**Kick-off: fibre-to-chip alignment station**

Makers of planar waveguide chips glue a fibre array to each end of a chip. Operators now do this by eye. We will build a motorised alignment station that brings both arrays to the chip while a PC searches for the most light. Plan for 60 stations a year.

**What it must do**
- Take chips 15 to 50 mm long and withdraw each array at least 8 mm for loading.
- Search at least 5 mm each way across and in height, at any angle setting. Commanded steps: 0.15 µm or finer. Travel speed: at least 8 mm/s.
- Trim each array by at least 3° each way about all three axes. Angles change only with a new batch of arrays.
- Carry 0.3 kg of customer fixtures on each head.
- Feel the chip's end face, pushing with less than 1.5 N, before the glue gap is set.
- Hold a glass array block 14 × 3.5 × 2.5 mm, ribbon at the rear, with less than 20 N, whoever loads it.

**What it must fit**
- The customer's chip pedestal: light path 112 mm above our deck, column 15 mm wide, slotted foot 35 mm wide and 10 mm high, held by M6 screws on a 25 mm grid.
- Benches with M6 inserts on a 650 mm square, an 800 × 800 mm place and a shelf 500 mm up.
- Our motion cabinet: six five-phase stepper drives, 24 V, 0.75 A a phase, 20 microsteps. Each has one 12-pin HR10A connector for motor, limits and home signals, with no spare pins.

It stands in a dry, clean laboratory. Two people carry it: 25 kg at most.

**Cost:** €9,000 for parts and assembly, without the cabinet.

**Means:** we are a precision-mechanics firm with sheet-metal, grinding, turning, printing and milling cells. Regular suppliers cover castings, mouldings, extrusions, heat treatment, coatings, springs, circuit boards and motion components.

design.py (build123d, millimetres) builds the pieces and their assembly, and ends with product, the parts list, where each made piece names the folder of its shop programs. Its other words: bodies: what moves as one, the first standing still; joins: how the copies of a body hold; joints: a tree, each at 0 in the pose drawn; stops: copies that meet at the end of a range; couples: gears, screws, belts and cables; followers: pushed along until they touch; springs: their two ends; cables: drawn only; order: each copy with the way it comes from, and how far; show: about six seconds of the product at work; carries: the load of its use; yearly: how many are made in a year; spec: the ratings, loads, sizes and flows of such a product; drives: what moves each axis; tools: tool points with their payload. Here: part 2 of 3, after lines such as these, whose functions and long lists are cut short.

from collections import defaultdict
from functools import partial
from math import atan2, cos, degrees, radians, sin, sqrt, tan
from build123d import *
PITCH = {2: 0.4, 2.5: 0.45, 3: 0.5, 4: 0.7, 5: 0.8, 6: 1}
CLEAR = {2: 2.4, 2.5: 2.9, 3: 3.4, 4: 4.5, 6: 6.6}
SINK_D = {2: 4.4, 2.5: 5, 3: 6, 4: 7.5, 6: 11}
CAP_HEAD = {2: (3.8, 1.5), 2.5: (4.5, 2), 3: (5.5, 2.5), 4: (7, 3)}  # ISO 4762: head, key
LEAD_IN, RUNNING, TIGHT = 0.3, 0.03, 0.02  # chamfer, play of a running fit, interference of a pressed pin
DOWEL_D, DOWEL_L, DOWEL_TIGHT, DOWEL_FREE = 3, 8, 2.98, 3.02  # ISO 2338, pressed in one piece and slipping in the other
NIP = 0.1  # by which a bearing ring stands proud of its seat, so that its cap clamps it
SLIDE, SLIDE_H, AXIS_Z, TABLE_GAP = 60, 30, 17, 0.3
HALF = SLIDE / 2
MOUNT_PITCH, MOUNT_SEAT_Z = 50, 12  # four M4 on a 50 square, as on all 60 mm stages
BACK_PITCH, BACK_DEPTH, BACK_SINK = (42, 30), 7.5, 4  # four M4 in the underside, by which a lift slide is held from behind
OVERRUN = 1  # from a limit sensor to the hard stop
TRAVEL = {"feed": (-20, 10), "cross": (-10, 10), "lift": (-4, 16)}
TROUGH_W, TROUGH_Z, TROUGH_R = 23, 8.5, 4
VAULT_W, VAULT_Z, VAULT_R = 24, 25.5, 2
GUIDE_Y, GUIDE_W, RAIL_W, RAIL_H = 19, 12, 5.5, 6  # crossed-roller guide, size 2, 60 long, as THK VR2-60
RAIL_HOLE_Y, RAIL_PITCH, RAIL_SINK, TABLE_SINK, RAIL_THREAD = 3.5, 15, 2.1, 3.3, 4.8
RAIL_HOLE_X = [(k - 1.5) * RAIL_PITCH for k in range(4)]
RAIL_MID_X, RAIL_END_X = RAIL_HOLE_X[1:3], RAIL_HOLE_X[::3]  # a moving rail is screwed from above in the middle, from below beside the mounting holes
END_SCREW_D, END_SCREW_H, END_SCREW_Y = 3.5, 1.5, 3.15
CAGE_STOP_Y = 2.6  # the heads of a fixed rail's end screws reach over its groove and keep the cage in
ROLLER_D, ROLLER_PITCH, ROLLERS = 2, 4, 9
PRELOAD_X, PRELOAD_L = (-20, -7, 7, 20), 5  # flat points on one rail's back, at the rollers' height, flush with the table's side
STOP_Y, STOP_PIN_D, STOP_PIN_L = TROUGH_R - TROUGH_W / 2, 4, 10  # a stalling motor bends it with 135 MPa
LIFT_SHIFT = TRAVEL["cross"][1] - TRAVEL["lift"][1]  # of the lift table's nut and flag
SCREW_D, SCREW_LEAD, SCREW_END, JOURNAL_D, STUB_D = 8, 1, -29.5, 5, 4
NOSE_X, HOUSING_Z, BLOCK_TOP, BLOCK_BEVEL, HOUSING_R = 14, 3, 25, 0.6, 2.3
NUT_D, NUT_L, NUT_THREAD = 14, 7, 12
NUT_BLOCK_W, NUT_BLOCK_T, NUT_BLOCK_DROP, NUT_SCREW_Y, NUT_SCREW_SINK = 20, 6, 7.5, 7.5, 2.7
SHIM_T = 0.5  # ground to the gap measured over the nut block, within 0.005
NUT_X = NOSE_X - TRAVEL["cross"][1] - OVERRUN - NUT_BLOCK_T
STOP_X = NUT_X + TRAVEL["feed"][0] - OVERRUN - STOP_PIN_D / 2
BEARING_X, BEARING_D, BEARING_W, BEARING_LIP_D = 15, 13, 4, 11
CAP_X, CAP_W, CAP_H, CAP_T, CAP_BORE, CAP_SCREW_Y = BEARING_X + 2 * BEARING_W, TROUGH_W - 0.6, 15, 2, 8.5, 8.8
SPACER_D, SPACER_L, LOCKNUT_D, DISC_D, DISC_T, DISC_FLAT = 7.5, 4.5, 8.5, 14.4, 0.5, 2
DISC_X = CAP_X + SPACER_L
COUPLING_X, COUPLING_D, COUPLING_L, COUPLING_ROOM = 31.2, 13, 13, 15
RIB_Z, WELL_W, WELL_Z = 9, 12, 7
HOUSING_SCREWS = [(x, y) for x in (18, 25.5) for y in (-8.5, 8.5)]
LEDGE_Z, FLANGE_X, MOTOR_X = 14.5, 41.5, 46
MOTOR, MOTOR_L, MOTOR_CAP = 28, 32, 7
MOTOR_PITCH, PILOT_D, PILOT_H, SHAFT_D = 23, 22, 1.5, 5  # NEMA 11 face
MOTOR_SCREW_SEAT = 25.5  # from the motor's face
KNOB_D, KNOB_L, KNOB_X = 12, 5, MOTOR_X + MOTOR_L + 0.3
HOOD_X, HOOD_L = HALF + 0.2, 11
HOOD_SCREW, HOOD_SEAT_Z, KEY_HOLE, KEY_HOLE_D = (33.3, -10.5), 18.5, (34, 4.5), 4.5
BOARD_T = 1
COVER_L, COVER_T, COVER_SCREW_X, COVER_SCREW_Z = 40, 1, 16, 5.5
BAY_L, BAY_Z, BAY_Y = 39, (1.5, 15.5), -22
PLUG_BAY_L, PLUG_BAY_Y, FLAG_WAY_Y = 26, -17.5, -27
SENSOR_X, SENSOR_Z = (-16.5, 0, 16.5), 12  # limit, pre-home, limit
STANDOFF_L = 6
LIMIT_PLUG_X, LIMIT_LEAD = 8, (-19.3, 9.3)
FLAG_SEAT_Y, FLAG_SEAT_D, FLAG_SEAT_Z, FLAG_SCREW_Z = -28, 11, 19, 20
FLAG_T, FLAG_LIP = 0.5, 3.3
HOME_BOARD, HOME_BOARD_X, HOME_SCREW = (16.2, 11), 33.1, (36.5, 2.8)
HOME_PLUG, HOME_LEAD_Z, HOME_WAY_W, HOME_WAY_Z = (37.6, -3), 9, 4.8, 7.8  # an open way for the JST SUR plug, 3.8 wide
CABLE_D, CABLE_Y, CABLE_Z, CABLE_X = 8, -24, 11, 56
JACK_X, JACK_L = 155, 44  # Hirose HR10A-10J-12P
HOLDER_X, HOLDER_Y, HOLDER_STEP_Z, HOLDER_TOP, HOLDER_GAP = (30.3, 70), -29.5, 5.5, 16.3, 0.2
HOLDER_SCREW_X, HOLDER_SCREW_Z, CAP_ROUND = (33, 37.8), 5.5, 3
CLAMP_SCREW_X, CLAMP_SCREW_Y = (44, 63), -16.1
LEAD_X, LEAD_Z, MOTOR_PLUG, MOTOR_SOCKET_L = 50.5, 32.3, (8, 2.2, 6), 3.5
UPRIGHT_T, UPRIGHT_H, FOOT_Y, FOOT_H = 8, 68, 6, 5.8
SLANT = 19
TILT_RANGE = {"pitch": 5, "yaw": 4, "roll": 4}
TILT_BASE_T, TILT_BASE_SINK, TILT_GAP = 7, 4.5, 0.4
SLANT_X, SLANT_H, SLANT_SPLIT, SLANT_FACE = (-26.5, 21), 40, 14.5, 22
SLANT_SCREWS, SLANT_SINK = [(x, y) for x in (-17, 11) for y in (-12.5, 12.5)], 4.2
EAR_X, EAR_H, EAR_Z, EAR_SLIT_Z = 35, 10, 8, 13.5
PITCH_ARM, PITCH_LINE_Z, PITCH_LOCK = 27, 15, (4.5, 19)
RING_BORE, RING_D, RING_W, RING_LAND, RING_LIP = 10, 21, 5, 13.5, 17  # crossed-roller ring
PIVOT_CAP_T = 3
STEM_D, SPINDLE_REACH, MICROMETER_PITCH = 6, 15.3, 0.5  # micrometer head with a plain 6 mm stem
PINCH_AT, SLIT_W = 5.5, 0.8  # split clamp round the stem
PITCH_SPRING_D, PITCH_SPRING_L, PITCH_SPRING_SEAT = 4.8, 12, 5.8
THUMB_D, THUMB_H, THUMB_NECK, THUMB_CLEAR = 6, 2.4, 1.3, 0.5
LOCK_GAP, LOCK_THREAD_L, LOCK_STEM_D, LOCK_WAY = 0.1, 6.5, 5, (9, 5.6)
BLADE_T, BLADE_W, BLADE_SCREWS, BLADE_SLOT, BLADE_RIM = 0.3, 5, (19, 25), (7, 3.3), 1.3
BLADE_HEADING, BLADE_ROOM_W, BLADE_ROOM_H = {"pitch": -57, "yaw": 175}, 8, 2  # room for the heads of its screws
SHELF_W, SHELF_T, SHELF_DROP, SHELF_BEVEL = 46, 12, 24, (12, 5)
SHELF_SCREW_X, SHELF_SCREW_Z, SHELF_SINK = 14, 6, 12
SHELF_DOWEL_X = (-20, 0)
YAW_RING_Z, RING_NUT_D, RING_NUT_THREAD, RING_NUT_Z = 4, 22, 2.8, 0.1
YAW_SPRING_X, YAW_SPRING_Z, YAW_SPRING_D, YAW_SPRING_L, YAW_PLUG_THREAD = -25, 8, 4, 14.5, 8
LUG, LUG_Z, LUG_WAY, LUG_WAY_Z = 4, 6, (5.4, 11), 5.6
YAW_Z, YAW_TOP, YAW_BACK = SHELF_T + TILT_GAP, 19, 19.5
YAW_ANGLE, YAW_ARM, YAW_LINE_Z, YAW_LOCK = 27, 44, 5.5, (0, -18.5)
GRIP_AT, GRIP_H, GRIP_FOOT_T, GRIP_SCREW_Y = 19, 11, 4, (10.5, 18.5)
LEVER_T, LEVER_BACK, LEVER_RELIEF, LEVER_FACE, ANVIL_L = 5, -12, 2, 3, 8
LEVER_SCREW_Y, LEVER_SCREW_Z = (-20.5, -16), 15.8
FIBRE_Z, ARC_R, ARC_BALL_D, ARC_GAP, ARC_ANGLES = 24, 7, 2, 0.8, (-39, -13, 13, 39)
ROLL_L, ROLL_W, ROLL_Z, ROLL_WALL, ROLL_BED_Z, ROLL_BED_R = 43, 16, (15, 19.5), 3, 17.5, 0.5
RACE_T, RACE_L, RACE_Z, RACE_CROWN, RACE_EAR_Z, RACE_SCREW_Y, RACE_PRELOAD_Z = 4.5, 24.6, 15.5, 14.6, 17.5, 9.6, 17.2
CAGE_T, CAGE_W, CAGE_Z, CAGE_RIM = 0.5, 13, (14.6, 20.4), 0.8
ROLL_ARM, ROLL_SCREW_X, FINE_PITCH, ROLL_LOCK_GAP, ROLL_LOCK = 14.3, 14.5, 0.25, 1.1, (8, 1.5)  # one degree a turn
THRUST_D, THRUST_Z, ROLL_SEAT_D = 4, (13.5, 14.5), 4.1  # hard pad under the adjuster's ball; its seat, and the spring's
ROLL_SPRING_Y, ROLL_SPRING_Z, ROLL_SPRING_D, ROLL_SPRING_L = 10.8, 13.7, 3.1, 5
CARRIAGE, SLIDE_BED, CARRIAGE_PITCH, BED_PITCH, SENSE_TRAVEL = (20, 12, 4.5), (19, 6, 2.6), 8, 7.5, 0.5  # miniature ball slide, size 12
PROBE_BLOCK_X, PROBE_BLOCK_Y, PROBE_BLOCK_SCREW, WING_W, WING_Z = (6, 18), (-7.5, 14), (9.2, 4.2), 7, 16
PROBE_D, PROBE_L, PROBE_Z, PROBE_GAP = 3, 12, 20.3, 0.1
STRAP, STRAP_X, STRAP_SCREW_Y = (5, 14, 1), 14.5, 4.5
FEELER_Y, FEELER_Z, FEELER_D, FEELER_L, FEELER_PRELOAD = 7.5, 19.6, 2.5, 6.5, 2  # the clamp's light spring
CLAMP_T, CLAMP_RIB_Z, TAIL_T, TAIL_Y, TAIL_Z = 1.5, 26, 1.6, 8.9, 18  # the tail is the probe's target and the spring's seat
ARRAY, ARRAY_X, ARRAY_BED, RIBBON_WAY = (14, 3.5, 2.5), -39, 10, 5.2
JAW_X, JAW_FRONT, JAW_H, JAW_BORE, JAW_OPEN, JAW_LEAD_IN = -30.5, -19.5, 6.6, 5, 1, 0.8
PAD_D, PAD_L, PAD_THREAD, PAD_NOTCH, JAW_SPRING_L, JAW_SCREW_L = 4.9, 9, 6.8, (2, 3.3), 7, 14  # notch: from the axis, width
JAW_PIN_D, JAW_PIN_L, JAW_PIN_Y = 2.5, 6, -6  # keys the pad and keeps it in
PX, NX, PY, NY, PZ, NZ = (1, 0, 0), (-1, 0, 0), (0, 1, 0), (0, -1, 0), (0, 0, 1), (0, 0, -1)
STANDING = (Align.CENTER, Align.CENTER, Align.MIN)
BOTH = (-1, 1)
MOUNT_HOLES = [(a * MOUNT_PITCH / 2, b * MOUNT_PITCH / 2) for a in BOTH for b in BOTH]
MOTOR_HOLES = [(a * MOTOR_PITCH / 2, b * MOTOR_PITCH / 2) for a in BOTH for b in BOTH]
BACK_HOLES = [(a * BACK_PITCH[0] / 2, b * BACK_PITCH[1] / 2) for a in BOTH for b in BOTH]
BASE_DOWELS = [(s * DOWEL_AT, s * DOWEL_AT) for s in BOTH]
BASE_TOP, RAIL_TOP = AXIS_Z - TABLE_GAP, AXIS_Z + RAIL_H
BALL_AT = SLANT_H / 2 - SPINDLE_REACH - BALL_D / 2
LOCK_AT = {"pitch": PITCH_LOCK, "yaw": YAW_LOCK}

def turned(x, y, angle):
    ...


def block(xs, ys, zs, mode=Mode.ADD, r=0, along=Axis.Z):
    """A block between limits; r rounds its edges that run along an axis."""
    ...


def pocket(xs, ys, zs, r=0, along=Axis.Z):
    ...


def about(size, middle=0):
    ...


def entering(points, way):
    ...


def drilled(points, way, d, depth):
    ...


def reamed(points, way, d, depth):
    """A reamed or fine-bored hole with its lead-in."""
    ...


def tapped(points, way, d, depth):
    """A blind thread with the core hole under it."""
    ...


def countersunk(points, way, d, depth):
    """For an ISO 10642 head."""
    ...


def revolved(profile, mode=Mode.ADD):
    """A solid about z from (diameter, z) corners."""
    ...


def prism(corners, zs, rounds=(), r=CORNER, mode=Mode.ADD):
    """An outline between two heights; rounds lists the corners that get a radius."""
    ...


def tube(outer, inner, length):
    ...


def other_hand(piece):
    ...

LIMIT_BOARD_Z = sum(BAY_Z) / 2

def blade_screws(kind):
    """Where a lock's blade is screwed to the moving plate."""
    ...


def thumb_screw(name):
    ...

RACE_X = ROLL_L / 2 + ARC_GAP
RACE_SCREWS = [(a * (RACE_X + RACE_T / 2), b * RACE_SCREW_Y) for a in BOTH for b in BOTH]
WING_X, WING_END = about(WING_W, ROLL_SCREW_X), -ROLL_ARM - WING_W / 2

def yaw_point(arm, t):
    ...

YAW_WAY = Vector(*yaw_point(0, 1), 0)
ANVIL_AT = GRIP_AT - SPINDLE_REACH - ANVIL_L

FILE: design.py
# ---------------------------------------------------------------- roll plate and clamp

GROOVE_DEPTH = ARC_BALL_D / sqrt(2) - ARC_GAP / 2
ARC_BALLS = [turned(0, -ARC_R, angle) for angle in ARC_ANGLES]
CARRIAGE_X, CARRIAGE_TOP = ROLL_WALL - ROLL_L / 2 + CARRIAGE[0] / 2, ROLL_BED_Z + CARRIAGE[2]
BED_X = CARRIAGE_X + SENSE_TRAVEL / 2
BED_SCREWS = [(BED_X + s * BED_PITCH / 2, 0) for s in BOTH]
CLAMP_SCREWS = [(CARRIAGE_X + s * CARRIAGE_PITCH / 2, 0) for s in BOTH]
PROBE_BLOCK_SCREWS = [(PROBE_BLOCK_SCREW[0], s * PROBE_BLOCK_SCREW[1]) for s in BOTH]
PROBE_BLOCK_TOP, PROBE_X, TAIL_X = PROBE_Z + PROBE_D / 2 - NIP, PROBE_BLOCK_X[0] + PROBE_GAP, PROBE_BLOCK_X[0] - SENSE_TRAVEL
ARRAY_Z, ARRAY_STOP_X, PAD_Y = FIBRE_Z - ARRAY[2] / 2, ARRAY_X + ARRAY[0], -ARRAY[1] / 2
JAW_SEAT_Y, JAW_PIN_X = PAD_Y - PAD_L - JAW_SPRING_L, JAW_X + PAD_NOTCH[0] + JAW_PIN_D / 2 + 0.05


def arc_groove(x, way):
    """A 90 degree V about the fibre's line, sunk into the face at x."""
    with BuildSketch(Plane.XZ) as section:
        with Locations((x - way * ARC_GAP / 2, FIBRE_Z - ARC_R)):
            Rectangle(ARC_BALL_D, ARC_BALL_D, rotation=45)
    revolve(section.sketch, Axis((0, 0, FIBRE_Z), PX), mode=Mode.SUBTRACT)


def make_roll_plate():
    with BuildPart() as part:
        block(about(ROLL_L), about(ROLL_W), ROLL_Z)
        pocket(about(ROLL_L - 2 * ROLL_WALL), about(ROLL_W), (ROLL_BED_Z, FIBRE_Z), ROLL_BED_R, Axis.Y)
        for s in BOTH:
            arc_groove(s * ROLL_L / 2, -s)
        countersunk([(x, y, ROLL_Z[0]) for x, y in BED_SCREWS + PROBE_BLOCK_SCREWS], PZ, 2, ROLL_BED_Z - ROLL_Z[0])
    return part.part


def make_arc_race():
    xs = (RACE_X, RACE_X + RACE_T)
    with BuildPart() as part:
        block(xs, about(RACE_L), (RACE_Z, RACE_EAR_Z))
        block(xs, about(RACE_CROWN), (RACE_EAR_Z, ROLL_Z[1]))
        arc_groove(RACE_X, 1)
        drilled([(x, y, RACE_Z) for x, y in RACE_SCREWS if x > 0], PZ, CLEAR[2], RACE_EAR_Z - RACE_Z)
    return part.part


def make_arc_cage():
    """About the fibre's line. Its foot meets the tray before it can creep out of the groove."""
    with BuildPart() as part:
        with BuildSketch():
            with Locations((0, sum(CAGE_Z) / 2 - FIBRE_Z)):
                RectangleRounded(CAGE_W, CAGE_Z[1] - CAGE_Z[0], 0.5)
            Circle(ARC_R - ARC_BALL_D / 2 - CAGE_RIM - 0.1, mode=Mode.SUBTRACT)
            with Locations(*ARC_BALLS):
                Circle(ARC_BALL_D / 2 + 0.1, mode=Mode.SUBTRACT)
        extrude(amount=CAGE_T)
    return part.part


def make_probe_block_right():
    with BuildPart() as part:
        prism([(x, y) for x, ys in zip(PROBE_BLOCK_X, (PROBE_BLOCK_Y[::-1], PROBE_BLOCK_Y)) for y in ys], (ROLL_BED_Z, PROBE_BLOCK_TOP), (0, 3))
        block(WING_X, (-ROLL_ARM, 0), (ROLL_BED_Z, ROLL_Z[1]))  # arm of the roll adjuster
        side = -ROLL_W / 2 - 0.2
        prism([(WING_X[0], side), (WING_X[0], WING_END), (WING_X[1], WING_END), (WING_X[1], side)], (WING_Z, ROLL_Z[1]), (1, 2))
        pocket(PROBE_BLOCK_X, about(PROBE_D + 0.1), (PROBE_Z - PROBE_D / 2, PROBE_BLOCK_TOP))
        drilled([(x, y, 0) for x, y in PROBE_BLOCK_SCREWS] + [(STRAP_X, s * STRAP_SCREW_Y, 0) for s in BOTH], PZ, 2, FIBRE_Z)
        drilled([(ROLL_SCREW_X, -ROLL_ARM, 0)], PZ, 3, FIBRE_Z)
        drilled([(ROLL_SCREW_X, ROLL_SPRING_Y, 0)], PZ, 4, FIBRE_Z)
        drilled([(TAIL_X, FEELER_Y, FEELER_Z)], PX, FEELER_D + 0.2, FEELER_L)
    return part.part


def make_probe_block_left():
    return other_hand(make_probe_block_right())


def make_fibre_clamp_right():
    """The array lies against floor, back wall and a shoulder under its ribbon."""
    nose, back, (low, top) = (ARRAY_STOP_X - ARRAY_BED, ARRAY_STOP_X), CARRIAGE[1] / 2, about(JAW_H, FIBRE_Z)
    with BuildPart() as part:
        block(nose, (JAW_FRONT, back), (low, top))
        block((nose[1], TAIL_X), about(CARRIAGE[1]), (CARRIAGE_TOP, CLAMP_RIB_Z))
        block((TAIL_X - TAIL_T, TAIL_X), (-back, TAIL_Y), (TAIL_Z, CARRIAGE_TOP))
        pocket(nose, (-RIBBON_WAY / 2, ARRAY[1] / 2), (ARRAY_Z, top))
        chamfer(part.edges().filter_by(Axis.X).group_by(Axis.Z)[-1].filter_by_position(Axis.Y, *about(RIBBON_WAY + 1)), JAW_LEAD_IN)
        pocket((nose[1] - 1.7, nose[1]), about(RIBBON_WAY + 1.8), (ARRAY_Z, top), 0.8)  # clears the array's corners
        pocket((nose[1] - 1, TAIL_X), about(RIBBON_WAY), (CARRIAGE_TOP + CLAMP_T, top))
        countersunk([(x, y, CARRIAGE_TOP + CLAMP_T) for x, y in CLAMP_SCREWS], NZ, 2, CLAMP_T)
        drilled([(JAW_X, back, FIBRE_Z)], NY, JAW_BORE, back - JAW_SEAT_Y)  # spring and pad go in from behind
        drilled([(JAW_X, back, FIBRE_Z)], NY, CLEAR[2.5], back - JAW_FRONT)
        reamed([(JAW_PIN_X, JAW_PIN_Y, top)], NZ, JAW_PIN_D - TIGHT, JAW_H)
    return part.part


def make_fibre_clamp_left():
    return other_hand(make_fibre_clamp_right())


def make_jaw_pad():
    """A plunger with its face at z = 0."""
    with BuildPart() as part:
        revolved([(0, 0), (PAD_D, 0), (PAD_D, PAD_L - LEAD_IN), (PAD_D - 2 * LEAD_IN, PAD_L), (0, PAD_L)])
        tapped([(0, 0, PAD_L)], NZ, 2.5, PAD_THREAD)
        pocket((PAD_NOTCH[0], PAD_D), about(PAD_D), about(PAD_NOTCH[1], PAD_Y - JAW_PIN_Y - 0.3))
    return part.part


def make_jaw_screw():
    return thumb_screw("Jaw screw")


def make_probe_strap():
    with BuildPart() as part:
        with BuildSketch():
            RectangleRounded(*STRAP[:2], 2)
            with GridLocations(0, 2 * STRAP_SCREW_Y, 1, 2):
                Circle(CLEAR[2] / 2, mode=Mode.SUBTRACT)
        extrude(amount=STRAP[2])
    return part.part


# ---------------------------------------------------------------- bought parts

def hexagon(flats, zs, mode=Mode.ADD):
    with BuildSketch(Plane.XY.offset(zs[0])) as outline:
        RegularPolygon(flats / 2, 6, major_radius=False)
    extrude(outline.sketch, zs[1] - zs[0], mode=mode)


def shank(d, length):
    return [(0, -length), (0.76 * d, -length), (d, 0.12 * d - length)]


def cap_screw(d, length):
    head, key = CAP_HEAD[d]
    with BuildPart() as part:
        revolved(shank(d, length) + [(d, 0), (head, 0), (head, 0.9 * d), (head - 0.17 * d, d), (0, d)])
        hexagon(key, (0.45 * d, d), Mode.SUBTRACT)
    return part.part


def sunk_screw(d, length):
    with BuildPart() as part:
        revolved(shank(d, length) + [(d, -0.62 * d), (2.24 * d, 0), (0, 0)])
        hexagon(0.5 + d / 2, (-0.44 * d, 0), Mode.SUBTRACT)
    return part.part


def button_screw(d, length):
    with BuildPart() as part:
        revolved(shank(d, length) + [(d, 0), (1.75 * d, 0), (1.75 * d, 0.08 * d), (1.55 * d, 0.25 * d), (0.8 * d, 0.55 * d), (0, 0.55 * d)])
        hexagon(2 * d / 3, (0.2 * d, d), Mode.SUBTRACT)
    return part.part


def pan_screw(d, length):
    with BuildPart() as part:
        revolved(shank(d, length) + [(d, 0), (2 * d, 0), (2 * d, 0.36 * d), (1.2 * d, 0.8 * d), (0, 0.8 * d)])
        with Locations((0, 0, 0.33 * d)), PolarLocations(0, 2, angular_range=180):
            Box(d, d / 4, d, align=STANDING, mode=Mode.SUBTRACT)
    return part.part


def set_screw(d, length):
    with BuildPart() as part:
        revolved(shank(d, length) + [(d, 0), (0, 0)])
        hexagon(0.45 * d, (-0.55 * d, 0), Mode.SUBTRACT)
    return part.part


def dowel(d, length):
    with BuildPart() as part:
        Cylinder(d / 2, length, align=STANDING)
        chamfer(part.edges().filter_by(GeomType.CIRCLE), d / 10)
    return part.part


def make_anvil_screw():
    with BuildPart() as part:
        add(cap_screw(3, ANVIL_L - 0.7))
        with Locations((0, 0, 1 - ANVIL_L)):
            Sphere(1)
    return part.part


def ball(d):
    with BuildPart() as part:
        Sphere(d / 2)
    return part.part


def make_standoff():
    with BuildPart() as part:
        hexagon(3.2, (0, STANDOFF_L))
        revolved(shank(2, 4) + [(2, 0), (0, 0)])
        drilled([(0, 0, STANDOFF_L)], NZ, 2, 4)
    return part.part


def rail(side):
    """One rail of a guide, beside the rollers' line; side -1 is the fixed one."""
    with BuildPart() as part:
        with BuildSketch(Plane.YZ):
            with Locations((side * (GUIDE_W - RAIL_W) / 2, RAIL_H / 2)):
                Rectangle(RAIL_W, RAIL_H)
            with Locations((0, RAIL_H / 2)):
                Rectangle(ROLLER_D, ROLLER_D, rotation=45, mode=Mode.SUBTRACT)
        extrude(amount=HALF, both=True)
        for s in BOTH:  # end screws
            with entering([(s * HALF, END_SCREW_Y if side > 0 else -CAGE_STOP_Y, RAIL_H / 2)], (s, 0, 0)):
                Cylinder(END_SCREW_D / 2, END_SCREW_H, align=STANDING)
        drilled([(x, side * RAIL_HOLE_Y, 0) for x in RAIL_HOLE_X], PZ, 3 - PITCH[3], RAIL_H)  # all tapped M3; an M2 screw passes their core
        drilled([(x, side * RAIL_HOLE_Y, RAIL_H * (side < 0)) for x in RAIL_HOLE_X], (0, 0, side), SINK_D[2], RAIL_SINK)
        if side > 0:
            drilled([(x, RAIL_HOLE_Y, 0) for x in RAIL_MID_X], PZ, 3, RAIL_H)
    return part.part


def make_roller_cage():
    with BuildPart() as part:
        with Locations((0, 0, RAIL_H / 2)):
            Box(ROLLERS * ROLLER_PITCH, 0.4, RAIL_H - 0.6)
        for k in range(ROLLERS):
            with Locations(((k - ROLLERS // 2) * ROLLER_PITCH, 0, RAIL_H / 2)):
                Cylinder(ROLLER_D / 2, ROLLER_D - 0.2, rotation=(45 + 90 * (k % 2), 0, 0))
    return part.part


LOCKNUT_L, JOURNAL_THREAD = 2.5, (DISC_X - 0.5, COUPLING_X - 0.2)
STUB_END = COUPLING_X + COUPLING_L / 2 - 0.5


def ball_screw(end):
    with BuildPart() as part:
        revolved([(0, end), (SCREW_D - 1, end), (SCREW_D, end + 0.5), (SCREW_D, NOSE_X), (SPACER_D, NOSE_X), (SPACER_D, BEARING_X),
                  (JOURNAL_D, BEARING_X), (JOURNAL_D, JOURNAL_THREAD[1] - 0.5), (STUB_D, JOURNAL_THREAD[1]), (STUB_D, STUB_END - LEAD_IN),
                  (STUB_D - 2 * LEAD_IN, STUB_END), (0, STUB_END)])
        pocket(about(JOURNAL_D), (DISC_FLAT, JOURNAL_D), JOURNAL_THREAD)  # flat for the home disc
        hexagon(2, (STUB_END - 2.5, STUB_END), Mode.SUBTRACT)  # a key through the locknut's tubular pin spanner holds the screw
    return part.part


def make_ball_nut():
    bore = SCREW_D + 0.1
    with BuildPart() as part:
        revolved([(bore, -NUT_L), (NUT_D, -NUT_L), (NUT_D, 0), (NUT_THREAD, 0), (NUT_THREAD, NUT_BLOCK_T - 0.5), (bore, NUT_BLOCK_T - 0.5)])
        for s in BOTH:  # spanner flats
            pocket(about(NUT_D), (s * (NUT_D - 1) / 2, s * NUT_D), (-NUT_L, -2))
    return part.part


def make_locknut():
    with BuildPart() as part:
        add(tube(LOCKNUT_D, JOURNAL_D, LOCKNUT_L))
        drilled([(s * 3.4, 0, 0) for s in BOTH], PZ, 1, LOCKNUT_L)
    return part.part


def make_coupling():
    hub, middle = 5, COUPLING_L / 2
    with BuildPart() as part:
        revolved([(STUB_D, 0), (COUPLING_D, 0), (COUPLING_D, hub), (8, hub), (8, middle - 0.3), (COUPLING_D, middle - 0.3), (COUPLING_D, middle + 0.3),
                  (8, middle + 0.3), (8, COUPLING_L - hub), (COUPLING_D, COUPLING_L - hub), (COUPLING_D, COUPLING_L), (SHAFT_D, COUPLING_L),
                  (SHAFT_D, middle), (STUB_D, middle)])
        for z in (hub / 2, COUPLING_L - hub / 2):  # each hub's slit and clamp screw
            pocket((0, COUPLING_D), about(0.5), about(hub, z))
            drilled([(4.4, 2, z)], PY, 3.4, COUPLING_D)
            with entering([(4.4, -2, z)], PY):
                Cylinder(0.8, 4, align=STANDING)
            with entering([(4.4, 2, z)], PY):
                Cylinder(1.4, 1, align=STANDING)
    return part.part


ROTOR_D, LEAD_BOX = 15, (15, 3.5, 9)
MOTOR_PLUG_AT = (0, LEAD_Z - AXIS_Z, MOTOR_L - LEAD_BOX[2] + MOTOR_SOCKET_L - MOTOR_PLUG[2])


def make_motor_plug():
    with BuildPart() as part:
        Box(*MOTOR_PLUG, align=STANDING)
        chamfer(part.edges().filter_by(Axis.Z).group_by(Axis.Y)[-1], 0.6)  # keys it
    return part.part


def make_motor():
    stack = (MOTOR_CAP, MOTOR_L - MOTOR_CAP)
    with BuildPart() as part:
        for size, zs in ((MOTOR, (0, stack[0])), (MOTOR - 1, stack), (MOTOR, (stack[1], MOTOR_L))):
            with BuildSketch(Plane.XY.offset(zs[0])) as outline:
                Rectangle(size, size)
                chamfer(outline.vertices(), 1)
            extrude(amount=zs[1] - zs[0])
        revolved([(0, 0), (PILOT_D - 0.03, 0), (PILOT_D - 0.03, LEAD_IN - PILOT_H), (PILOT_D - 0.6, -PILOT_H), (0, -PILOT_H)])
        block(about(LEAD_BOX[0]), (MOTOR / 2 - 1, MOTOR / 2 + LEAD_BOX[1]), (MOTOR_L - LEAD_BOX[2], MOTOR_L))
        chamfer(part.edges().group_by(Axis.Y)[-1], 1)
        add(Pos(MOTOR_PLUG_AT) * make_motor_plug(), mode=Mode.SUBTRACT)
        drilled([(0, 0, -PILOT_H)], PZ, SHAFT_D + 0.06, 2 * MOTOR_L)
        drilled([(0, 0, stack[0] - 0.5)], PZ, ROTOR_D + 0.4, stack[1] - stack[0] + 1)
        drilled([(x, y, 0) for x, y in MOTOR_HOLES], PZ, 2.7, MOTOR_L)
        for x, y in MOTOR_HOLES:
            pocket(about(10, x * 1.22), about(10, y * 1.22), (MOTOR_SCREW_SEAT, MOTOR_L), 2.4)
    return part.part


def make_rotor():
    front, back = STUB_END + 1 - MOTOR_X, KNOB_X + KNOB_L - MOTOR_X
    with BuildPart() as part:
        revolved([(0, front), (SHAFT_D - 0.6, front), (SHAFT_D, front + LEAD_IN), (SHAFT_D, MOTOR_CAP), (ROTOR_D, MOTOR_CAP), (ROTOR_D, MOTOR_L - MOTOR_CAP),
                  (SHAFT_D, MOTOR_L - MOTOR_CAP), (SHAFT_D, back - LEAD_IN), (SHAFT_D - 0.6, back), (0, back)])
        pocket(about(SHAFT_D), (-SHAFT_D, 0.5 - SHAFT_D / 2), (MOTOR_L + 0.5, back))  # flat for the knob's screw
    return part.part


def make_pigtail():
    with BuildPart() as part:
        Cylinder(CABLE_D / 2, JACK_X - CABLE_X, align=STANDING)
    return part.part


def make_jack():
    with BuildPart() as part:
        revolved([(0, 0), (9.6, 0), (13.6, 14), (13.6, 15), (14.5, 15), (14.5, 21), (12.6, 21), (12.6, 23), (14, 23), (14, 28), (14.7, 28), (14.7, 36),
                  (12.4, 36), (12.4, 37.5), (13.4, 37.5), (13.4, 42), (12, 42), (12, JACK_L), (10, JACK_L), (10, 37), (0, 37)])
        for s in BOTH:  # spanner flats
            pocket((s * 6.3, s * 8), about(16), (23, 28))
        with Locations((0, 0, 37)):
            for r, count in ((3.3, 9), (1.2, 3)):
                with PolarLocations(r, count):
                    Cylinder(0.3, 5, align=STANDING)
        block(about(1.2), (4.3, 5.2), (37, JACK_L - 1))  # key
    return part.part


def make_slot_sensor():
    with BuildPart() as part:
        Box(5, 4, 4, align=STANDING)
        pocket(about(2), about(4), (1.2, 4))
    return part.part


SPINDLE_D, SLEEVE_D, SLEEVE_L = 3.5, 11, 14


def make_micrometer():
    """The shoulder is at z = 0, the stem below it."""
    with BuildPart() as part:
        revolved([(SPINDLE_D, -EAR_H), (STEM_D - 0.6, -EAR_H), (STEM_D - 0.01, LEAD_IN - EAR_H), (STEM_D - 0.01, 0), (SLEEVE_D, 0), (SLEEVE_D, SLEEVE_L), (SPINDLE_D, SLEEVE_L)])
        skin = (SLEEVE_D / 2 - 0.25, SLEEVE_D)
        pocket(about(0.2), skin, (3, 11))
        for z in range(4, 11):
            pocket((0, 1.4), skin, about(0.2, z))
    return part.part


def make_thimble():
    with BuildPart() as part:
        revolved([(0, -SPINDLE_REACH), (SPINDLE_D, -SPINDLE_REACH), (SPINDLE_D, 18), (SLEEVE_D + 0.2, 18), (SLEEVE_D + 0.2, 7), (12.2, 7), (13, 9), (13, 16),
                  (15, 16), (15, 21.5), (14, 22), (11, 22), (11, 24), (10, 24.5), (0, 24.5)])
        with Locations((0, 0, 9)), PolarLocations(6.5, 25):  # ticks
            Box(0.4, 0.2, 3, mode=Mode.SUBTRACT)
        with Locations((0, 0, 19)), PolarLocations(7.6, 30):  # knurl
            Box(0.6, 0.6, 6, rotation=(0, 0, 45), mode=Mode.SUBTRACT)
    return part.part


def make_sensing_bed():
    with BuildPart() as part:
        Box(*SLIDE_BED, align=STANDING)
        drilled([(s * BED_PITCH / 2, 0, 0) for s in BOTH], PZ, 2, SLIDE_BED[2])
    return part.part


def make_sensing_carriage():
    long, wide, high = CARRIAGE
    with BuildPart() as part:
        block(about(long), about(wide), (1, high))
        pocket(about(long), about(SLIDE_BED[1]), (0, SLIDE_BED[2] + 0.2))
        drilled([(s * CARRIAGE_PITCH / 2, 0, 0) for s in BOTH], PZ, 2, high)
    return part.part


ROLL_SCREW_L = ROLL_Z[1] + ROLL_LOCK_GAP + ROLL_LOCK[1] + 0.4 - THRUST_Z[1]


def make_roll_screw():
    """The ball's tip is at z = 0."""
    top = ROLL_SCREW_L + THUMB_H
    with BuildPart() as part:
        revolved([(0, 0.7), (2.4, 0.7), (3, 1), (3, ROLL_SCREW_L), (THUMB_D, ROLL_SCREW_L), (THUMB_D, top), (0, top)])
        with Locations((0, 0, 1)):
            Sphere(1)
        with Locations((0, 0, top)), PolarLocations(THUMB_D / 2, 10):  # ticks, a tenth of a degree each
            Box(2, 0.2, 0.4, mode=Mode.SUBTRACT)
    return part.part


def make_thrust_pad():
    with BuildPart() as part:
        Cylinder(THRUST_D / 2, THRUST_Z[1] - THRUST_Z[0], align=STANDING)
    return part.part


def make_probe():
    with BuildPart() as part:
        Cylinder(PROBE_D / 2, PROBE_L, align=STANDING)
    return part.part


SMA_D, SOCKET_L = 6.35, 12


def make_probe_socket():
    """Bulkhead adapter, with the probe lead's plug on its upper end."""
    with BuildPart() as part:
        revolved([(0, -4), (4.6, -4), (4.6, -9), (SMA_D, -9), (SMA_D, 9), (3, 9), (3, SOCKET_L), (0, SOCKET_L)])
        hexagon(8, (0, 2))
        hexagon(8, (3.5, 8.5))
    return part.part


def make_socket_nut():
    with BuildPart() as part:
        hexagon(8, (0, 2))
        Hole(SMA_D / 2)
    return part.part


def make_fibre_array():
    with BuildPart() as part:
        Box(*ARRAY, align=(Align.MIN, Align.CENTER, Align.MIN))
    return part.part


PITCH_SPRING = dict(wire=0.7, outer=PITCH_SPRING_D, active_coils=10, free_length=18.2, fitted_length=PITCH_SPRING_L)
YAW_SPRING = dict(wire=0.6, outer=YAW_SPRING_D, active_coils=14, free_length=19, fitted_length=YAW_SPRING_L)
ROLL_SPRING = dict(wire=0.4, outer=ROLL_SPRING_D, active_coils=5, free_length=7, fitted_length=ROLL_SPRING_L)
# The feeler spring gives 0.7 N; with the payload on the clamp the balls take 0.15 N, and full pitch 0.27 N.
FEELER_SPRING = dict(wire=0.25, outer=FEELER_D, active_coils=10, free_length=FEELER_L + FEELER_PRELOAD, fitted_length=FEELER_L)
# The jaw spring alone clamps the array, with 16 N; the thumb screw can only draw the pad back.
JAW_SPRING = dict(wire=0.65, outer=JAW_BORE - 0.4, active_coils=4.5, free_length=9.5, fitted_length=JAW_SPRING_L)


def spring(wire, outer, fitted_length, **coils):
    return tube(outer, outer - 2 * wire, fitted_length)


def make_pitch_spring():
    return spring(**PITCH_SPRING)


def make_yaw_spring():
    return spring(**YAW_SPRING)


def make_roll_spring():
    return spring(**ROLL_SPRING)


def make_feeler_spring():
    return spring(**FEELER_SPRING)


def make_jaw_spring():
    return spring(**JAW_SPRING)


# ---------------------------------------------------------------- places, bodies and order of assembly

places, bodies = defaultdict(list), defaultdict(list, deck=[])
joins, joints, stops, couples, followers, springs, cables, drives, tools, order = ([] for _ in range(10))


def point(frame, p=(0, 0, 0)):
    return [round(v, 4) for v in (frame * Pos(*p)).position]


def heading(frame, way):
    return [round(v, 6) for v in (frame * Pos(*way)).position - frame.position]


def facing(p, way, x=None):
    """A place at p whose z points along way."""
    return Plane(p, x_dir=x, z_dir=way).location


def on_axis(x, y=0, z=AXIS_Z):
    return facing((x, y, z), PX, PY)


class Bench:
    """Puts copies together in one frame: in the product itself, or aside as a group."""

    def __init__(self, frame, body, group=None, steps=order):
        self.frame, self.body, self.group, self.steps = frame, body, group, [] if group else steps

    def copy(self, piece, place=Location(), body=None):
        places[piece].append(self.frame * place)
        bodies[body or self.body].append(name := f"{piece}-{len(places[piece])}")
        return name

    def step(self, names, way, travel=30):
        self.steps.append({"put": names, "from": heading(self.frame, way), "travel": travel})
        return names

    def put(self, piece, place=Location(), way=PZ, travel=30, body=None):
        return self.step([self.copy(piece, place, body)], way, travel)[0]

    def screws(self, piece, points, way, travel=25, body=None):
        return self.step([self.copy(piece, facing(p, way), body) for p in points], way, travel)

    def dowels(self, points, way, into, body=None):
        for pin in self.screws("Dowel 3x8", [Vector(p) - Vector(way) * DOWEL_L / 2 for p in points], way, 10, body):
            joins.append([pin, into, "press"])

    def take(self, aside, way, travel=40, first=None):
        order.append({"group": aside.group, "steps": aside.steps})
        if first:
            self.steps.append({"put": ["@" + aside.group], "path": [heading(self.frame, first), heading(self.frame, Vector(way) * travel)]})
        else:
            self.step(["@" + aside.group], way, travel)


def joint(name, kind, on, frame, at, axis, **more):
    joints.append({"name": name, "type": kind, "on": on, "moves": name, "at": point(frame, at), "axis": heading(frame, axis), **more})


def lead(d, *stations):
    cables.append({"d": d, "finish": "#e4e4e4 plastic", "through": [[body, point(frame, p), heading(frame, way)] for body, frame, p, way in stations]})


def sensor_board(frame, body, name, piece, sensors):
    aside = Bench(frame, body, f"{name} {piece.lower()}")
    card = aside.put(piece)
    joins.extend([sensor, card, "solder"] for sensor in aside.step([aside.copy("Slot sensor", place) for place in sensors], PZ, 10))
    return aside

def slide(name, kind, frame, fixed, under, steps=order, rider=None):
    """One motor slide, bolted onto the copy under it; rider builds on a lift slide's table before that. Gives its table."""
    spindle, shift = name + " screw", LIFT_SHIFT * (kind == "lift")

    shaft = Bench(frame, spindle, name + " ball screw")
    screw, nut = shaft.step([shaft.copy("Feed screw" if kind == "feed" else "Ball screw", on_axis(0)), shaft.copy("Ball nut", on_axis(NUT_X + shift), name)], PZ)
    nut_block = shaft.put("Nut block", on_axis(NUT_X + shift), PX, 50, name)

    drive = Bench(frame, fixed, name + " drive")
    housing = drive.put("Motor housing")
    for x in (BEARING_X, BEARING_X + BEARING_W):
        drive.step([drive.copy("Bearing outer ring", on_axis(x)), drive.copy("Bearing inner ring", on_axis(x), spindle)], PX, 35)
    drive.put("Bearing cap", on_axis(CAP_X))
    drive.screws("Screw M2x6", [(CAP_X + CAP_T, s * CAP_SCREW_Y, AXIS_Z) for s in BOTH], PX, 30)
    drive.take(sensor_board(frame * Pos(HOME_BOARD_X, 0, WELL_Z), fixed, name, "Home board", [Pos(DISC_X + DISC_T / 2 - HOME_BOARD_X, 0, BOARD_T)]), PZ)
    drive.screws("Pan screw M2x4", [(*HOME_SCREW, WELL_Z + BOARD_T)], PZ)
    drive.take(shaft, NX)
    drive.put("Spacer", on_axis(CAP_X), PX, body=spindle)
    drive.put("Home disc", on_axis(DISC_X), PX, body=spindle)
    drive.put("Locknut", on_axis(DISC_X + DISC_T), PX, body=spindle)
    power = Bench(frame, fixed, name + " motor")  # the flange covers the coupling's rear screw, so that hub is clamped first
    motor, rotor = power.step([power.copy("Motor", on_axis(MOTOR_X)), power.copy("Rotor", on_axis(MOTOR_X), spindle)], PX)
    coupling = power.put("Coupling", on_axis(COUPLING_X), NX, body=spindle)
    drive.take(power, PX)
    drive.screws("Screw M2.5x30", [(MOTOR_X + MOTOR_SCREW_SEAT, y, AXIS_Z + z) for y, z in MOTOR_HOLES], PX, 45)
    drive.put("Knob", on_axis(KNOB_X), PX, body=spindle)
    drive.screws("Set screw M2x4", [(KNOB_X + KNOB_L / 2, 0, AXIS_Z - KNOB_D / 2)], NZ, body=spindle)
    drive.put("Coupling hood", on_axis(HOOD_X))
    drive.screws("Screw M2x8", [(*HOOD_SCREW, HOOD_SEAT_Z)], PZ)
    joins.extend([[coupling, screw, "clamp"], [coupling, rotor, "clamp"]])

    unit = Bench(frame, fixed, name + " base")
    base = unit.put("Slide base")
    far_stop = [nut_block, unit.put("Stop pin", Pos(STOP_X, STOP_Y, TROUGH_Z + TROUGH_R - STOP_PIN_L), NZ)]
    joins.append([far_stop[1], base, "press"])
    if kind != "feed":
        buffer = unit.put("Buffer", on_axis(-HALF, STOP_Y, TROUGH_Z + TROUGH_R))
        joins.append([buffer, far_stop[1], "press"])
        far_stop = [nut, buffer]
    unit.take(drive, PZ)
    unit.screws("Sunk screw M3x8", [(x, y, 0) for x, y in HOUSING_SCREWS], NZ)
    unit.take(sensor_board(frame * facing((0, BAY_Y, LIMIT_BOARD_Z), NY, PX), fixed, name, "Limit board",
                           [Pos(x, SENSOR_Z - LIMIT_BOARD_Z, BOARD_T) * Rot(0, 0, 90) for x in SENSOR_X]), NY)
    unit.screws("Standoff", [(s * COVER_SCREW_X, BAY_Y - BOARD_T, COVER_SCREW_Z) for s in BOTH], NY)
    holder = unit.put("Cable holder", way=NY)
    unit.screws("Screw M2.5x20", [(x, HOLDER_Y, HOLDER_SCREW_Z) for x in HOLDER_SCREW_X], NY)
    pigtail, _ = unit.step([unit.copy("Pigtail", on_axis(CABLE_X, CABLE_Y, CABLE_Z)), unit.copy("Jack", on_axis(JACK_X, CABLE_Y, CABLE_Z))], PZ)
    unit.put("Cable cap")
    unit.screws("Screw M2x10", [(x, CLAMP_SCREW_Y, HOLDER_TOP) for x in CLAMP_SCREW_X], PZ)
    joins.extend([[pigtail, holder, "clamp"], [unit.put("Motor plug", on_axis(MOTOR_X) * Pos(MOTOR_PLUG_AT), NX, 5), motor, "press"]])

    site = Bench(frame, fixed, steps=steps)
    site.dowels([(x, y, 0) for x, y in BASE_DOWELS], PZ, under)
    here = unit if kind == "lift" else site  # a lift slide goes on whole
    if kind != "lift":  # each end of the table's travel uncovers two of these screws
        site.take(unit, PZ)
        site.screws("Screw M4x18", [(x, y, MOUNT_SEAT_Z) for x, y in MOUNT_HOLES], PZ)
    guides = [Rot(0, 0, turn) * Pos(0, GUIDE_Y, AXIS_Z) for turn in (0, 180)]
    for guide in guides:
        here.step([here.copy("Fixed rail", guide), here.copy("Roller cage", guide)], PZ)
    here.screws("Screw M2x8", [(x, s * (GUIDE_Y - RAIL_HOLE_Y), RAIL_TOP - RAIL_SINK) for x in RAIL_HOLE_X for s in BOTH], PZ)
    runner = Bench(frame, name, name + " table")
    deck = runner.put("Lift table" if shift else "Slide table")
    for guide in guides:
        runner.put("Moving rail", guide, NZ)
    runner.screws("Screw M2x8", [(x, s * (GUIDE_Y + RAIL_HOLE_Y), AXIS_Z + RAIL_SINK) for x in RAIL_END_X for s in BOTH], NZ)
    runner.screws("Screw M3x8", [(x, s * (GUIDE_Y + RAIL_HOLE_Y), SLIDE_H - TABLE_SINK) for x in RAIL_MID_X for s in BOTH], PZ)
    here.take(runner, NX, 70)
    top = Bench(frame, name, steps=here.steps)  # once the preload is set, each end of the travel uncovers one of that rail's lower screws
    top.screws("Preload screw", [(x, GUIDE_Y + GUIDE_W / 2 + PRELOAD_L, AXIS_Z + RAIL_H / 2) for x in PRELOAD_X], PY, 10)
    top.put("Nut shim", facing((NUT_X + NUT_BLOCK_T / 2 + shift, 0, VAULT_Z - SHIM_T), PZ, PY), NX, 40)
    top.screws("Screw M2.5x6", [(NUT_X + NUT_BLOCK_T / 2 + shift, s * NUT_SCREW_Y, SLIDE_H - NUT_SCREW_SINK) for s in BOTH], PZ)
    top.put("Feed flag" if kind == "feed" else "Flag", facing((shift, FLAG_SEAT_Y, 0), NY, PX), NY, 10)
    top.screws("Pan screw M2x3", [(shift, FLAG_SEAT_Y - FLAG_T, FLAG_SCREW_Z)], NY, 10)
    here.put("Side cover", facing((0, COVER_T - HALF, 0), NY, PX), NY, 10)
    here.screws("Pan screw M2x4", [(s * COVER_SCREW_X, -HALF, COVER_SCREW_Z) for s in BOTH], NY, 10)
    if kind == "lift":
        rider(deck, unit.steps)
        site.take(unit, PZ)
        site.screws("Screw M4x10", [(x, y, BACK_SINK - UPRIGHT_T) for x, y in BACK_HOLES], NZ)

    ends = [TRAVEL[kind][0] - OVERRUN, TRAVEL[kind][1] + OVERRUN]
    joint(name, "slide", fixed, frame, (0, 0, AXIS_Z + RAIL_H / 2), PX, range=ends)
    joint(spindle, "hinge", fixed, frame, (BEARING_X + BEARING_W, 0, AXIS_Z), PX)
    stops.extend([{"joint": name, "at": ends[0], "between": far_stop}, {"joint": name, "at": ends[1], "between": [nut_block, housing]}])
    couples.append({"follows": spindle, "drive": name, "ratio": -360 / SCREW_LEAD, "between": [screw, nut], "unit": True})
    drives.append({"joint": name, "by": [motor, rotor], "rated": 100, "peak": 250, "speed": 10})  # 0.05 N m on a 1 mm lead stalls at 280 N

    lead(2, *[(fixed, frame, p, way) for p, way in (
        ((MOTOR_X + MOTOR_PLUG_AT[2], 0, LEAD_Z), NX), ((LEAD_X + 8, 0, LEAD_Z), NX), ((LEAD_X, -8, LEAD_Z), NY), ((LEAD_X, CABLE_Y + 9, LEAD_Z), NY),
        ((LEAD_X, CABLE_Y + 1, LEAD_Z - 8), NZ), ((LEAD_X, CABLE_Y + 1, CABLE_Z + 7.5), NZ), ((CABLE_X, CABLE_Y + 1, CABLE_Z + 1), PX))])
    lead(1.6, *[(fixed, frame, p, PX) for p in (
        (LIMIT_PLUG_X, BAY_Y + 1.5, LIMIT_LEAD[1]), (PLUG_BAY_L / 2 + 2, *LIMIT_LEAD), (HALF, *LIMIT_LEAD), (FLANGE_X + 4, CABLE_Y + 2, LIMIT_LEAD[1]),
        (CABLE_X, CABLE_Y + 1.5, LIMIT_LEAD[1]))])
    lead(1.2, *[(fixed, frame, p, way) for p, way in (
        ((HOME_PLUG[0], HOME_PLUG[1] - 1.5, HOME_LEAD_Z), NY), ((HOME_PLUG[0], -MOTOR / 2, HOME_LEAD_Z), NY),
        ((HOME_PLUG[0], LIMIT_LEAD[0], CABLE_Z), (0, -1, 0.2)), ((HOME_PLUG[0] + 6, CABLE_Y - 1.5, CABLE_Z), PX), ((CABLE_X, CABLE_Y - 1.5, CABLE_Z), PX))])
    return deck


def micrometer(bench, name, place, way, arm, kind):
    """A micrometer head with its shoulder at place. Gives its body and its thimble."""
    parts = bench.step([bench.copy("Micrometer", place), bench.copy("Thimble", place, name + " adjuster")], way)
    turn = round(arm * sin(radians(TILT_RANGE[kind])) / MICROMETER_PITCH * 360)
    joint(name + " adjuster", "screw", bench.body, bench.frame * place, (0, 0, 0), NZ, pitch=MICROMETER_PITCH, range=[-turn, turn])
    return parts


def thumb(bench, name, piece, p, way, pitch, strokes, on=None):
    """A thumb screw or nut at p, its head toward way; strokes: how far it backs off and runs in."""
    place = facing(p, way)
    # The range is the working stroke: beyond it the screw can be turned right out
    joint(name, "screw", on or bench.body, bench.frame * place, (0, 0, 0), NZ, pitch=pitch, range=[round(s / pitch * 360) for s in strokes])
    return bench.put(piece, place, way, body=name)


def coil(bench, piece, length, p, way, ends, comes=None):
    """A compression spring from p along way, between two bodies."""
    name = bench.put(piece, facing(p, way), comes or way, 25, ends[0])
    springs.append({"copy": name, "from": [ends[0], point(bench.frame, p)], "to": [ends[1], point(bench.frame, Vector(p) + Vector(way) * length)]})


def plugged_coil(bench, piece, length, p, way, ends, plug):
    """A spring that goes in slack through its bore; a set screw (d, length) then tensions it."""
    back = -Vector(way)
    coil(bench, piece, length, p, way, ends, back)
    bench.screws("Set screw M{}x{}".format(*plug), [Vector(p) + back * plug[1]], back, 10, ends[0])


def fit_blade(bench, kind, hand, z):
    """A lock's blade under the face at z; the left hand's is turned over."""
    x, y = LOCK_AT[kind]
    place = facing((hand * x, y, z - BLADE_T * (hand > 0)), (0, 0, hand), (*turned(hand, 0, hand * BLADE_HEADING[kind]), 0))
    bench.put(f"{kind.capitalize()} blade", place, NZ)
    bench.screws("Pan screw M2x4", [(hand * x, y, z - BLADE_T) for x, y in blade_screws(kind)], NZ)


def fit_lock(bench, name, kind, hand, z):
    x, y = LOCK_AT[kind]
    strokes = (-0.5, LOCK_GAP + TILT_GAP - BLADE_T)
    thumb(bench, name + " lock", f"{kind.capitalize()} lock", (hand * x, y, z + LOCK_GAP), PZ, PITCH[3], strokes)


def roller_ring(bench, place, way, outer, inner):
    bench.step([bench.copy("Roller ring outer", place, outer), bench.copy("Roller ring inner", place, inner)], way)


def pivot_cap(bench, z, way, body):
    bench.put("Pivot cap", facing((0, 0, z), way), way, body=body)
    bench.screws("Sunk screw M4x10", [(0, 0, z + way[2] * PIVOT_CAP_T)], way, body=body)


def handed(hand):
    return lambda x, y, z: (hand * x, y, z)


def pitch_unit(side, hand, face, lift_table, steps):
    """The first hand tilt, on the lift table's face."""
    lift, pitch, at, slant = f"{side} lift", f"{side} pitch", handed(hand), face * Rot(0, 0, -hand * SLANT)
    base = Bench(face, lift, steps=steps)
    base.dowels([(x, y, 0) for x, y in BASE_DOWELS], PZ, lift_table)
    tilt_base = base.put("Tilt base")
    base.screws("Screw M4x8", [(x, y, TILT_BASE_T - TILT_BASE_SINK) for x, y in MOUNT_HOLES], PZ)
    here = Bench(slant, lift, steps=steps)
    post = here.put("Anvil post", Pos(at(PITCH_ARM, 0, TILT_BASE_T)))
    anvil = here.put("Ball", Pos(at(PITCH_ARM, BALL_AT, PITCH_LINE_Z)) * Rot(90, 0, 0), PY)
    rear = Bench(slant, pitch, side + " bearing plate")
    rear.put("Bearing plate", Rot(0, 0, 90 - 90 * hand))
    fit_blade(rear, "pitch", hand, TILT_BASE_T + TILT_GAP)
    here.take(rear, PZ)
    roller_ring(here, Pos(0, 0, SLANT_SPLIT - RING_W), PZ, pitch, lift)
    pivot_cap(here, SLANT_SPLIT, PZ, lift)
    front = Bench(slant, pitch, side + " slanted plate")
    plate = front.put(f"Slanted plate {side}")
    barrel, thimble = micrometer(front, pitch, facing(at(PITCH_ARM, SLANT_H / 2, PITCH_LINE_Z), PY, NX), PY, PITCH_ARM, "pitch")
    front.screws("Screw M2.5x10", [at(PITCH_ARM + PINCH_AT, (SLANT_H - EAR_H) / 2, EAR_Z)], NZ)
    here.take(front, PZ)
    here.screws("Screw M4x10", [at(x, y, SLANT_FACE - SLANT_SINK) for x, y in SLANT_SCREWS], PZ, body=pitch)
    # With the micrometer backed off, the plug takes three turns before it meets the spring
    plugged_coil(here, "Pitch spring", PITCH_SPRING_L, at(PITCH_ARM, -PITCH_SPRING_L, PITCH_LINE_Z), PY, (pitch, lift), (6, 6))
    fit_lock(here, pitch, "pitch", hand, TILT_BASE_T + TILT_GAP)
    joins.extend([[post, tilt_base, "press"], [anvil, post, "glue"], [barrel, plate, "clamp"]])
    joint(pitch, "hinge", lift, slant, (0, 0, SLANT_SPLIT - RING_W / 2), (0, 0, hand), range=[s * TILT_RANGE["pitch"] for s in BOTH])
    followers.append({"joint": pitch, "between": [thimble, anvil], "toward": -1})


def yaw_unit(side, hand, aside):
    """The shelf with the second hand tilt. Gives the yaw table."""
    pitch, yaw, at = f"{side} pitch", f"{side} yaw", handed(hand)
    aside.put(f"Shelf {side}")
    roller_ring(aside, Pos(0, 0, YAW_RING_Z), NZ, pitch, yaw)
    aside.put("Ring nut", Pos(0, 0, RING_NUT_Z), NZ)
    upper = Bench(aside.frame, yaw, side + " yaw table")
    yaw_table = upper.put(f"Yaw table {side}")
    fit_blade(upper, "yaw", hand, YAW_Z)
    aside.take(upper, PZ)
    pivot_cap(aside, YAW_RING_Z, NZ, yaw)
    out, along = at(*PX), Vector(at(*YAW_WAY))
    aside.put(f"Yaw lever {side}", way=out, body=yaw)
    aside.screws("Screw M2x10", [at(HALF + LEVER_T, y, LEVER_SCREW_Z) for y in LEVER_SCREW_Y], out, body=yaw)
    anvil, = aside.screws("Anvil screw", [at(*yaw_point(YAW_ARM, ANVIL_AT), YAW_LINE_Z)], -along, body=yaw)
    holder = aside.put(f"Micrometer holder {side}", way=out)
    aside.screws("Screw M3x10", [at(HALF + GRIP_FOOT_T, y, YAW_LINE_Z) for y in GRIP_SCREW_Y], out, 12)
    barrel, thimble = micrometer(aside, yaw, facing(at(*yaw_point(YAW_ARM, GRIP_AT), YAW_LINE_Z), along, Vector(PZ).cross(along)), along, YAW_ARM, "yaw")
    aside.screws("Screw M2.5x10", [at(*yaw_point(YAW_ARM + PINCH_AT, GRIP_AT - EAR_H / 2), GRIP_H)], PZ)
    plugged_coil(aside, "Yaw spring", YAW_SPRING_L, at(YAW_SPRING_X, LUG / 2 + YAW_SPRING_L, YAW_SPRING_Z), NY, (pitch, yaw), (5, 5))
    fit_lock(aside, yaw, "yaw", hand, YAW_Z)
    joins.append([barrel, holder, "clamp"])
    joint(yaw, "hinge", pitch, aside.frame, (0, 0, YAW_RING_Z + RING_W / 2), (0, 0, -hand), range=[s * TILT_RANGE["yaw"] for s in BOTH])
    followers.append({"joint": yaw, "between": [anvil, thimble], "toward": -1})
    return yaw_table


def roll_unit(side, hand, aside, yaw_table):
    """The goniometer in the yaw table, with the sensing slide and its probe."""
    yaw, roll, sense, at = f"{side} yaw", f"{side} roll", f"{side} contact", handed(hand)
    here, out = Bench(aside.frame, yaw, steps=aside.steps), (hand, 0, 0)
    pad = here.put("Thrust pad", Pos(at(ROLL_SCREW_X, -ROLL_ARM, THRUST_Z[0])))
    rocker = Bench(aside.frame, roll, side + " roll plate")
    roll_plate = rocker.put("Roll plate", Rot(0, 0, 90 - 90 * hand))
    _, carriage = rocker.step([rocker.copy("Sensing bed", Pos(at(BED_X, 0, ROLL_BED_Z))),
                               rocker.copy("Sensing carriage", Pos(at(CARRIAGE_X, 0, ROLL_BED_Z)), sense)], PZ)
    rocker.screws("Sunk screw M2x5", [at(x, y, ROLL_Z[0]) for x, y in BED_SCREWS], NZ)
    sensor = Bench(aside.frame, roll, side + " probe block")
    sensor.put(f"Probe block {side}")
    sensor.put("Probe", facing(at(PROBE_X, 0, PROBE_Z), out))
    sensor.put("Probe strap", Pos(at(STRAP_X, 0, PROBE_Z + PROBE_D / 2)))
    sensor.screws("Pan screw M2x4", [at(STRAP_X, s * STRAP_SCREW_Y, PROBE_Z + PROBE_D / 2 + STRAP[2]) for s in BOTH], PZ)
    coil(sensor, "Feeler spring", FEELER_L, at(TAIL_X + FEELER_L, FEELER_Y, FEELER_Z), at(*NX), (roll, sense))
    rocker.take(sensor, PZ)
    rocker.screws("Sunk screw M2x6", [at(x, y, ROLL_Z[0]) for x, y in PROBE_BLOCK_SCREWS], NZ)
    for s in BOTH:
        rocker.put("Arc cage", facing((s * (ROLL_L + ARC_GAP - CAGE_T) / 2, 0, FIBRE_Z), (s, 0, 0), (0, s, 0)), (s, 0, 0), 10, yaw)
        rocker.screws("Arc ball", [(s * (ROLL_L + ARC_GAP) / 2, y, FIBRE_Z + z) for y, z in ARC_BALLS], (s, 0, 0), 10, yaw)
        rocker.put("Arc race", Rot(0, 0, 90 - 90 * s), (s, 0, 0), 10, yaw)
    here.take(rocker, PZ)
    here.screws("Set screw M2x3", [at(RACE_X + RACE_T + 3, 0, RACE_PRELOAD_Z)], out, 10)
    here.screws("Pan screw M2x5", [(x, y, RACE_EAR_Z) for x, y in RACE_SCREWS], PZ)
    adjuster, stroke = Bench(aside.frame, roll, side + " roll screw"), ROLL_ARM * sin(radians(TILT_RANGE["roll"]))
    screw = thumb(adjuster, roll + " adjuster", "Roll screw", at(ROLL_SCREW_X, -ROLL_ARM, THRUST_Z[1]), PZ, FINE_PITCH, (-stroke, stroke))
    # The lock nut draws the screw against the flanks on which the spring holds it anyway
    thumb(adjuster, roll + " lock", "Roll lock", at(ROLL_SCREW_X, -ROLL_ARM, ROLL_Z[1] + ROLL_LOCK_GAP + ROLL_LOCK[1]), NZ, FINE_PITCH,
          (-ROLL_LOCK_GAP, 0), roll + " adjuster")
    here.take(adjuster, PZ)
    plugged_coil(here, "Roll spring", ROLL_SPRING_L, at(ROLL_SCREW_X, ROLL_SPRING_Y, ROLL_SPRING_Z + ROLL_SPRING_L), NZ, (roll, yaw), (4, 4))
    joins.append([pad, yaw_table, "glue"])
    joint(roll, "hinge", yaw, aside.frame, (0, 0, FIBRE_Z), NX, range=[s * TILT_RANGE["roll"] for s in BOTH])
    followers.append({"joint": roll, "between": [screw, pad], "toward": -1})
    joint(sense, "slide", roll, aside.frame, at(CARRIAGE_X, 0, ROLL_BED_Z + SLIDE_BED[2]), out, range=[0, SENSE_TRAVEL])
    stops.append({"joint": sense, "at": 0, "between": [carriage, roll_plate]})


def fibre_clamp(side, hand, frame):
    """The sprung clamp, which two screws hold on the sensing slide, and its array."""
    sense, jaw, at = f"{side} contact", f"{side} jaw", handed(hand)
    aside = Bench(frame, sense, side + " clamp")
    clamp = aside.put(f"Fibre clamp {side}")
    coil(aside, "Jaw spring", JAW_SPRING_L, at(JAW_X, JAW_SEAT_Y, FIBRE_Z), PY, (sense, jaw))
    pad = aside.put("Jaw pad", facing(at(JAW_X, PAD_Y, FIBRE_Z), NY, at(*PX)), PY, body=jaw)
    screw = thumb(aside, jaw + " screw", "Jaw screw", at(JAW_X, JAW_FRONT, FIBRE_Z), NY, PITCH[2.5], (0, JAW_OPEN), jaw)
    pin = aside.put("Jaw pin", Pos(at(JAW_PIN_X, JAW_PIN_Y, FIBRE_Z - JAW_PIN_L / 2)))
    here = Bench(frame, sense)
    here.take(aside, PZ, first=at(-FEELER_PRELOAD, 0, 0))  # set down ahead of its place, and slid back against the feeler spring
    here.screws("Sunk screw M2x3", [at(x, y, CARRIAGE_TOP + CLAMP_T) for x, y in CLAMP_SCREWS], PZ)
    array = here.put("Fibre array", Rot(0, 0, 90 - 90 * hand) * Pos(ARRAY_X, 0, ARRAY_Z), travel=8)
    joins.append([pin, clamp, "press"])
    joint(jaw, "slide", sense, frame, at(JAW_X, PAD_Y - PAD_L / 2, FIBRE_Z), NY, range=[0, JAW_OPEN])
    stops.extend([{"joint": jaw, "at": 0, "between": [pad, array]}, {"joint": jaw, "at": JAW_OPEN, "between": [pad, pin]},
                  {"joint": sense, "at": SENSE_TRAVEL, "between": [clamp, f"Probe block {side}-1"]}])
    followers.append({"joint": jaw, "between": [screw, clamp], "toward": -1})
    tools.append({"on": clamp, "at": point(frame, at(ARRAY_X, 0, FIBRE_Z)), "payload_kg": 0.3})


def head(side, hand, face):
    """Shelf, yaw and roll tilts and sensing clamp, on the slanted plate. Gives the shelf's frame."""
    frame = face * Pos(0, -SHELF_DROP, SLANT_FACE + SHELF_W / 2) * Rot(-90, 0, 0)
    aside, here = Bench(frame, f"{side} pitch", side + " shelf"), Bench(frame, f"{side} pitch")
    roll_unit(side, hand, aside, yaw_unit(side, hand, aside))
    here.dowels([(hand * x, SHELF_W / 2, SHELF_SCREW_Z) for x in SHELF_DOWEL_X], NY, f"Slanted plate {side}-1")
    here.take(aside, NY, 60)
    here.screws("Screw M3x40", [(s * SHELF_SCREW_X, SHELF_SINK - SHELF_W / 2, SHELF_SCREW_Z) for s in BOTH], NY, 60)
    fibre_clamp(side, hand, frame)
    return frame
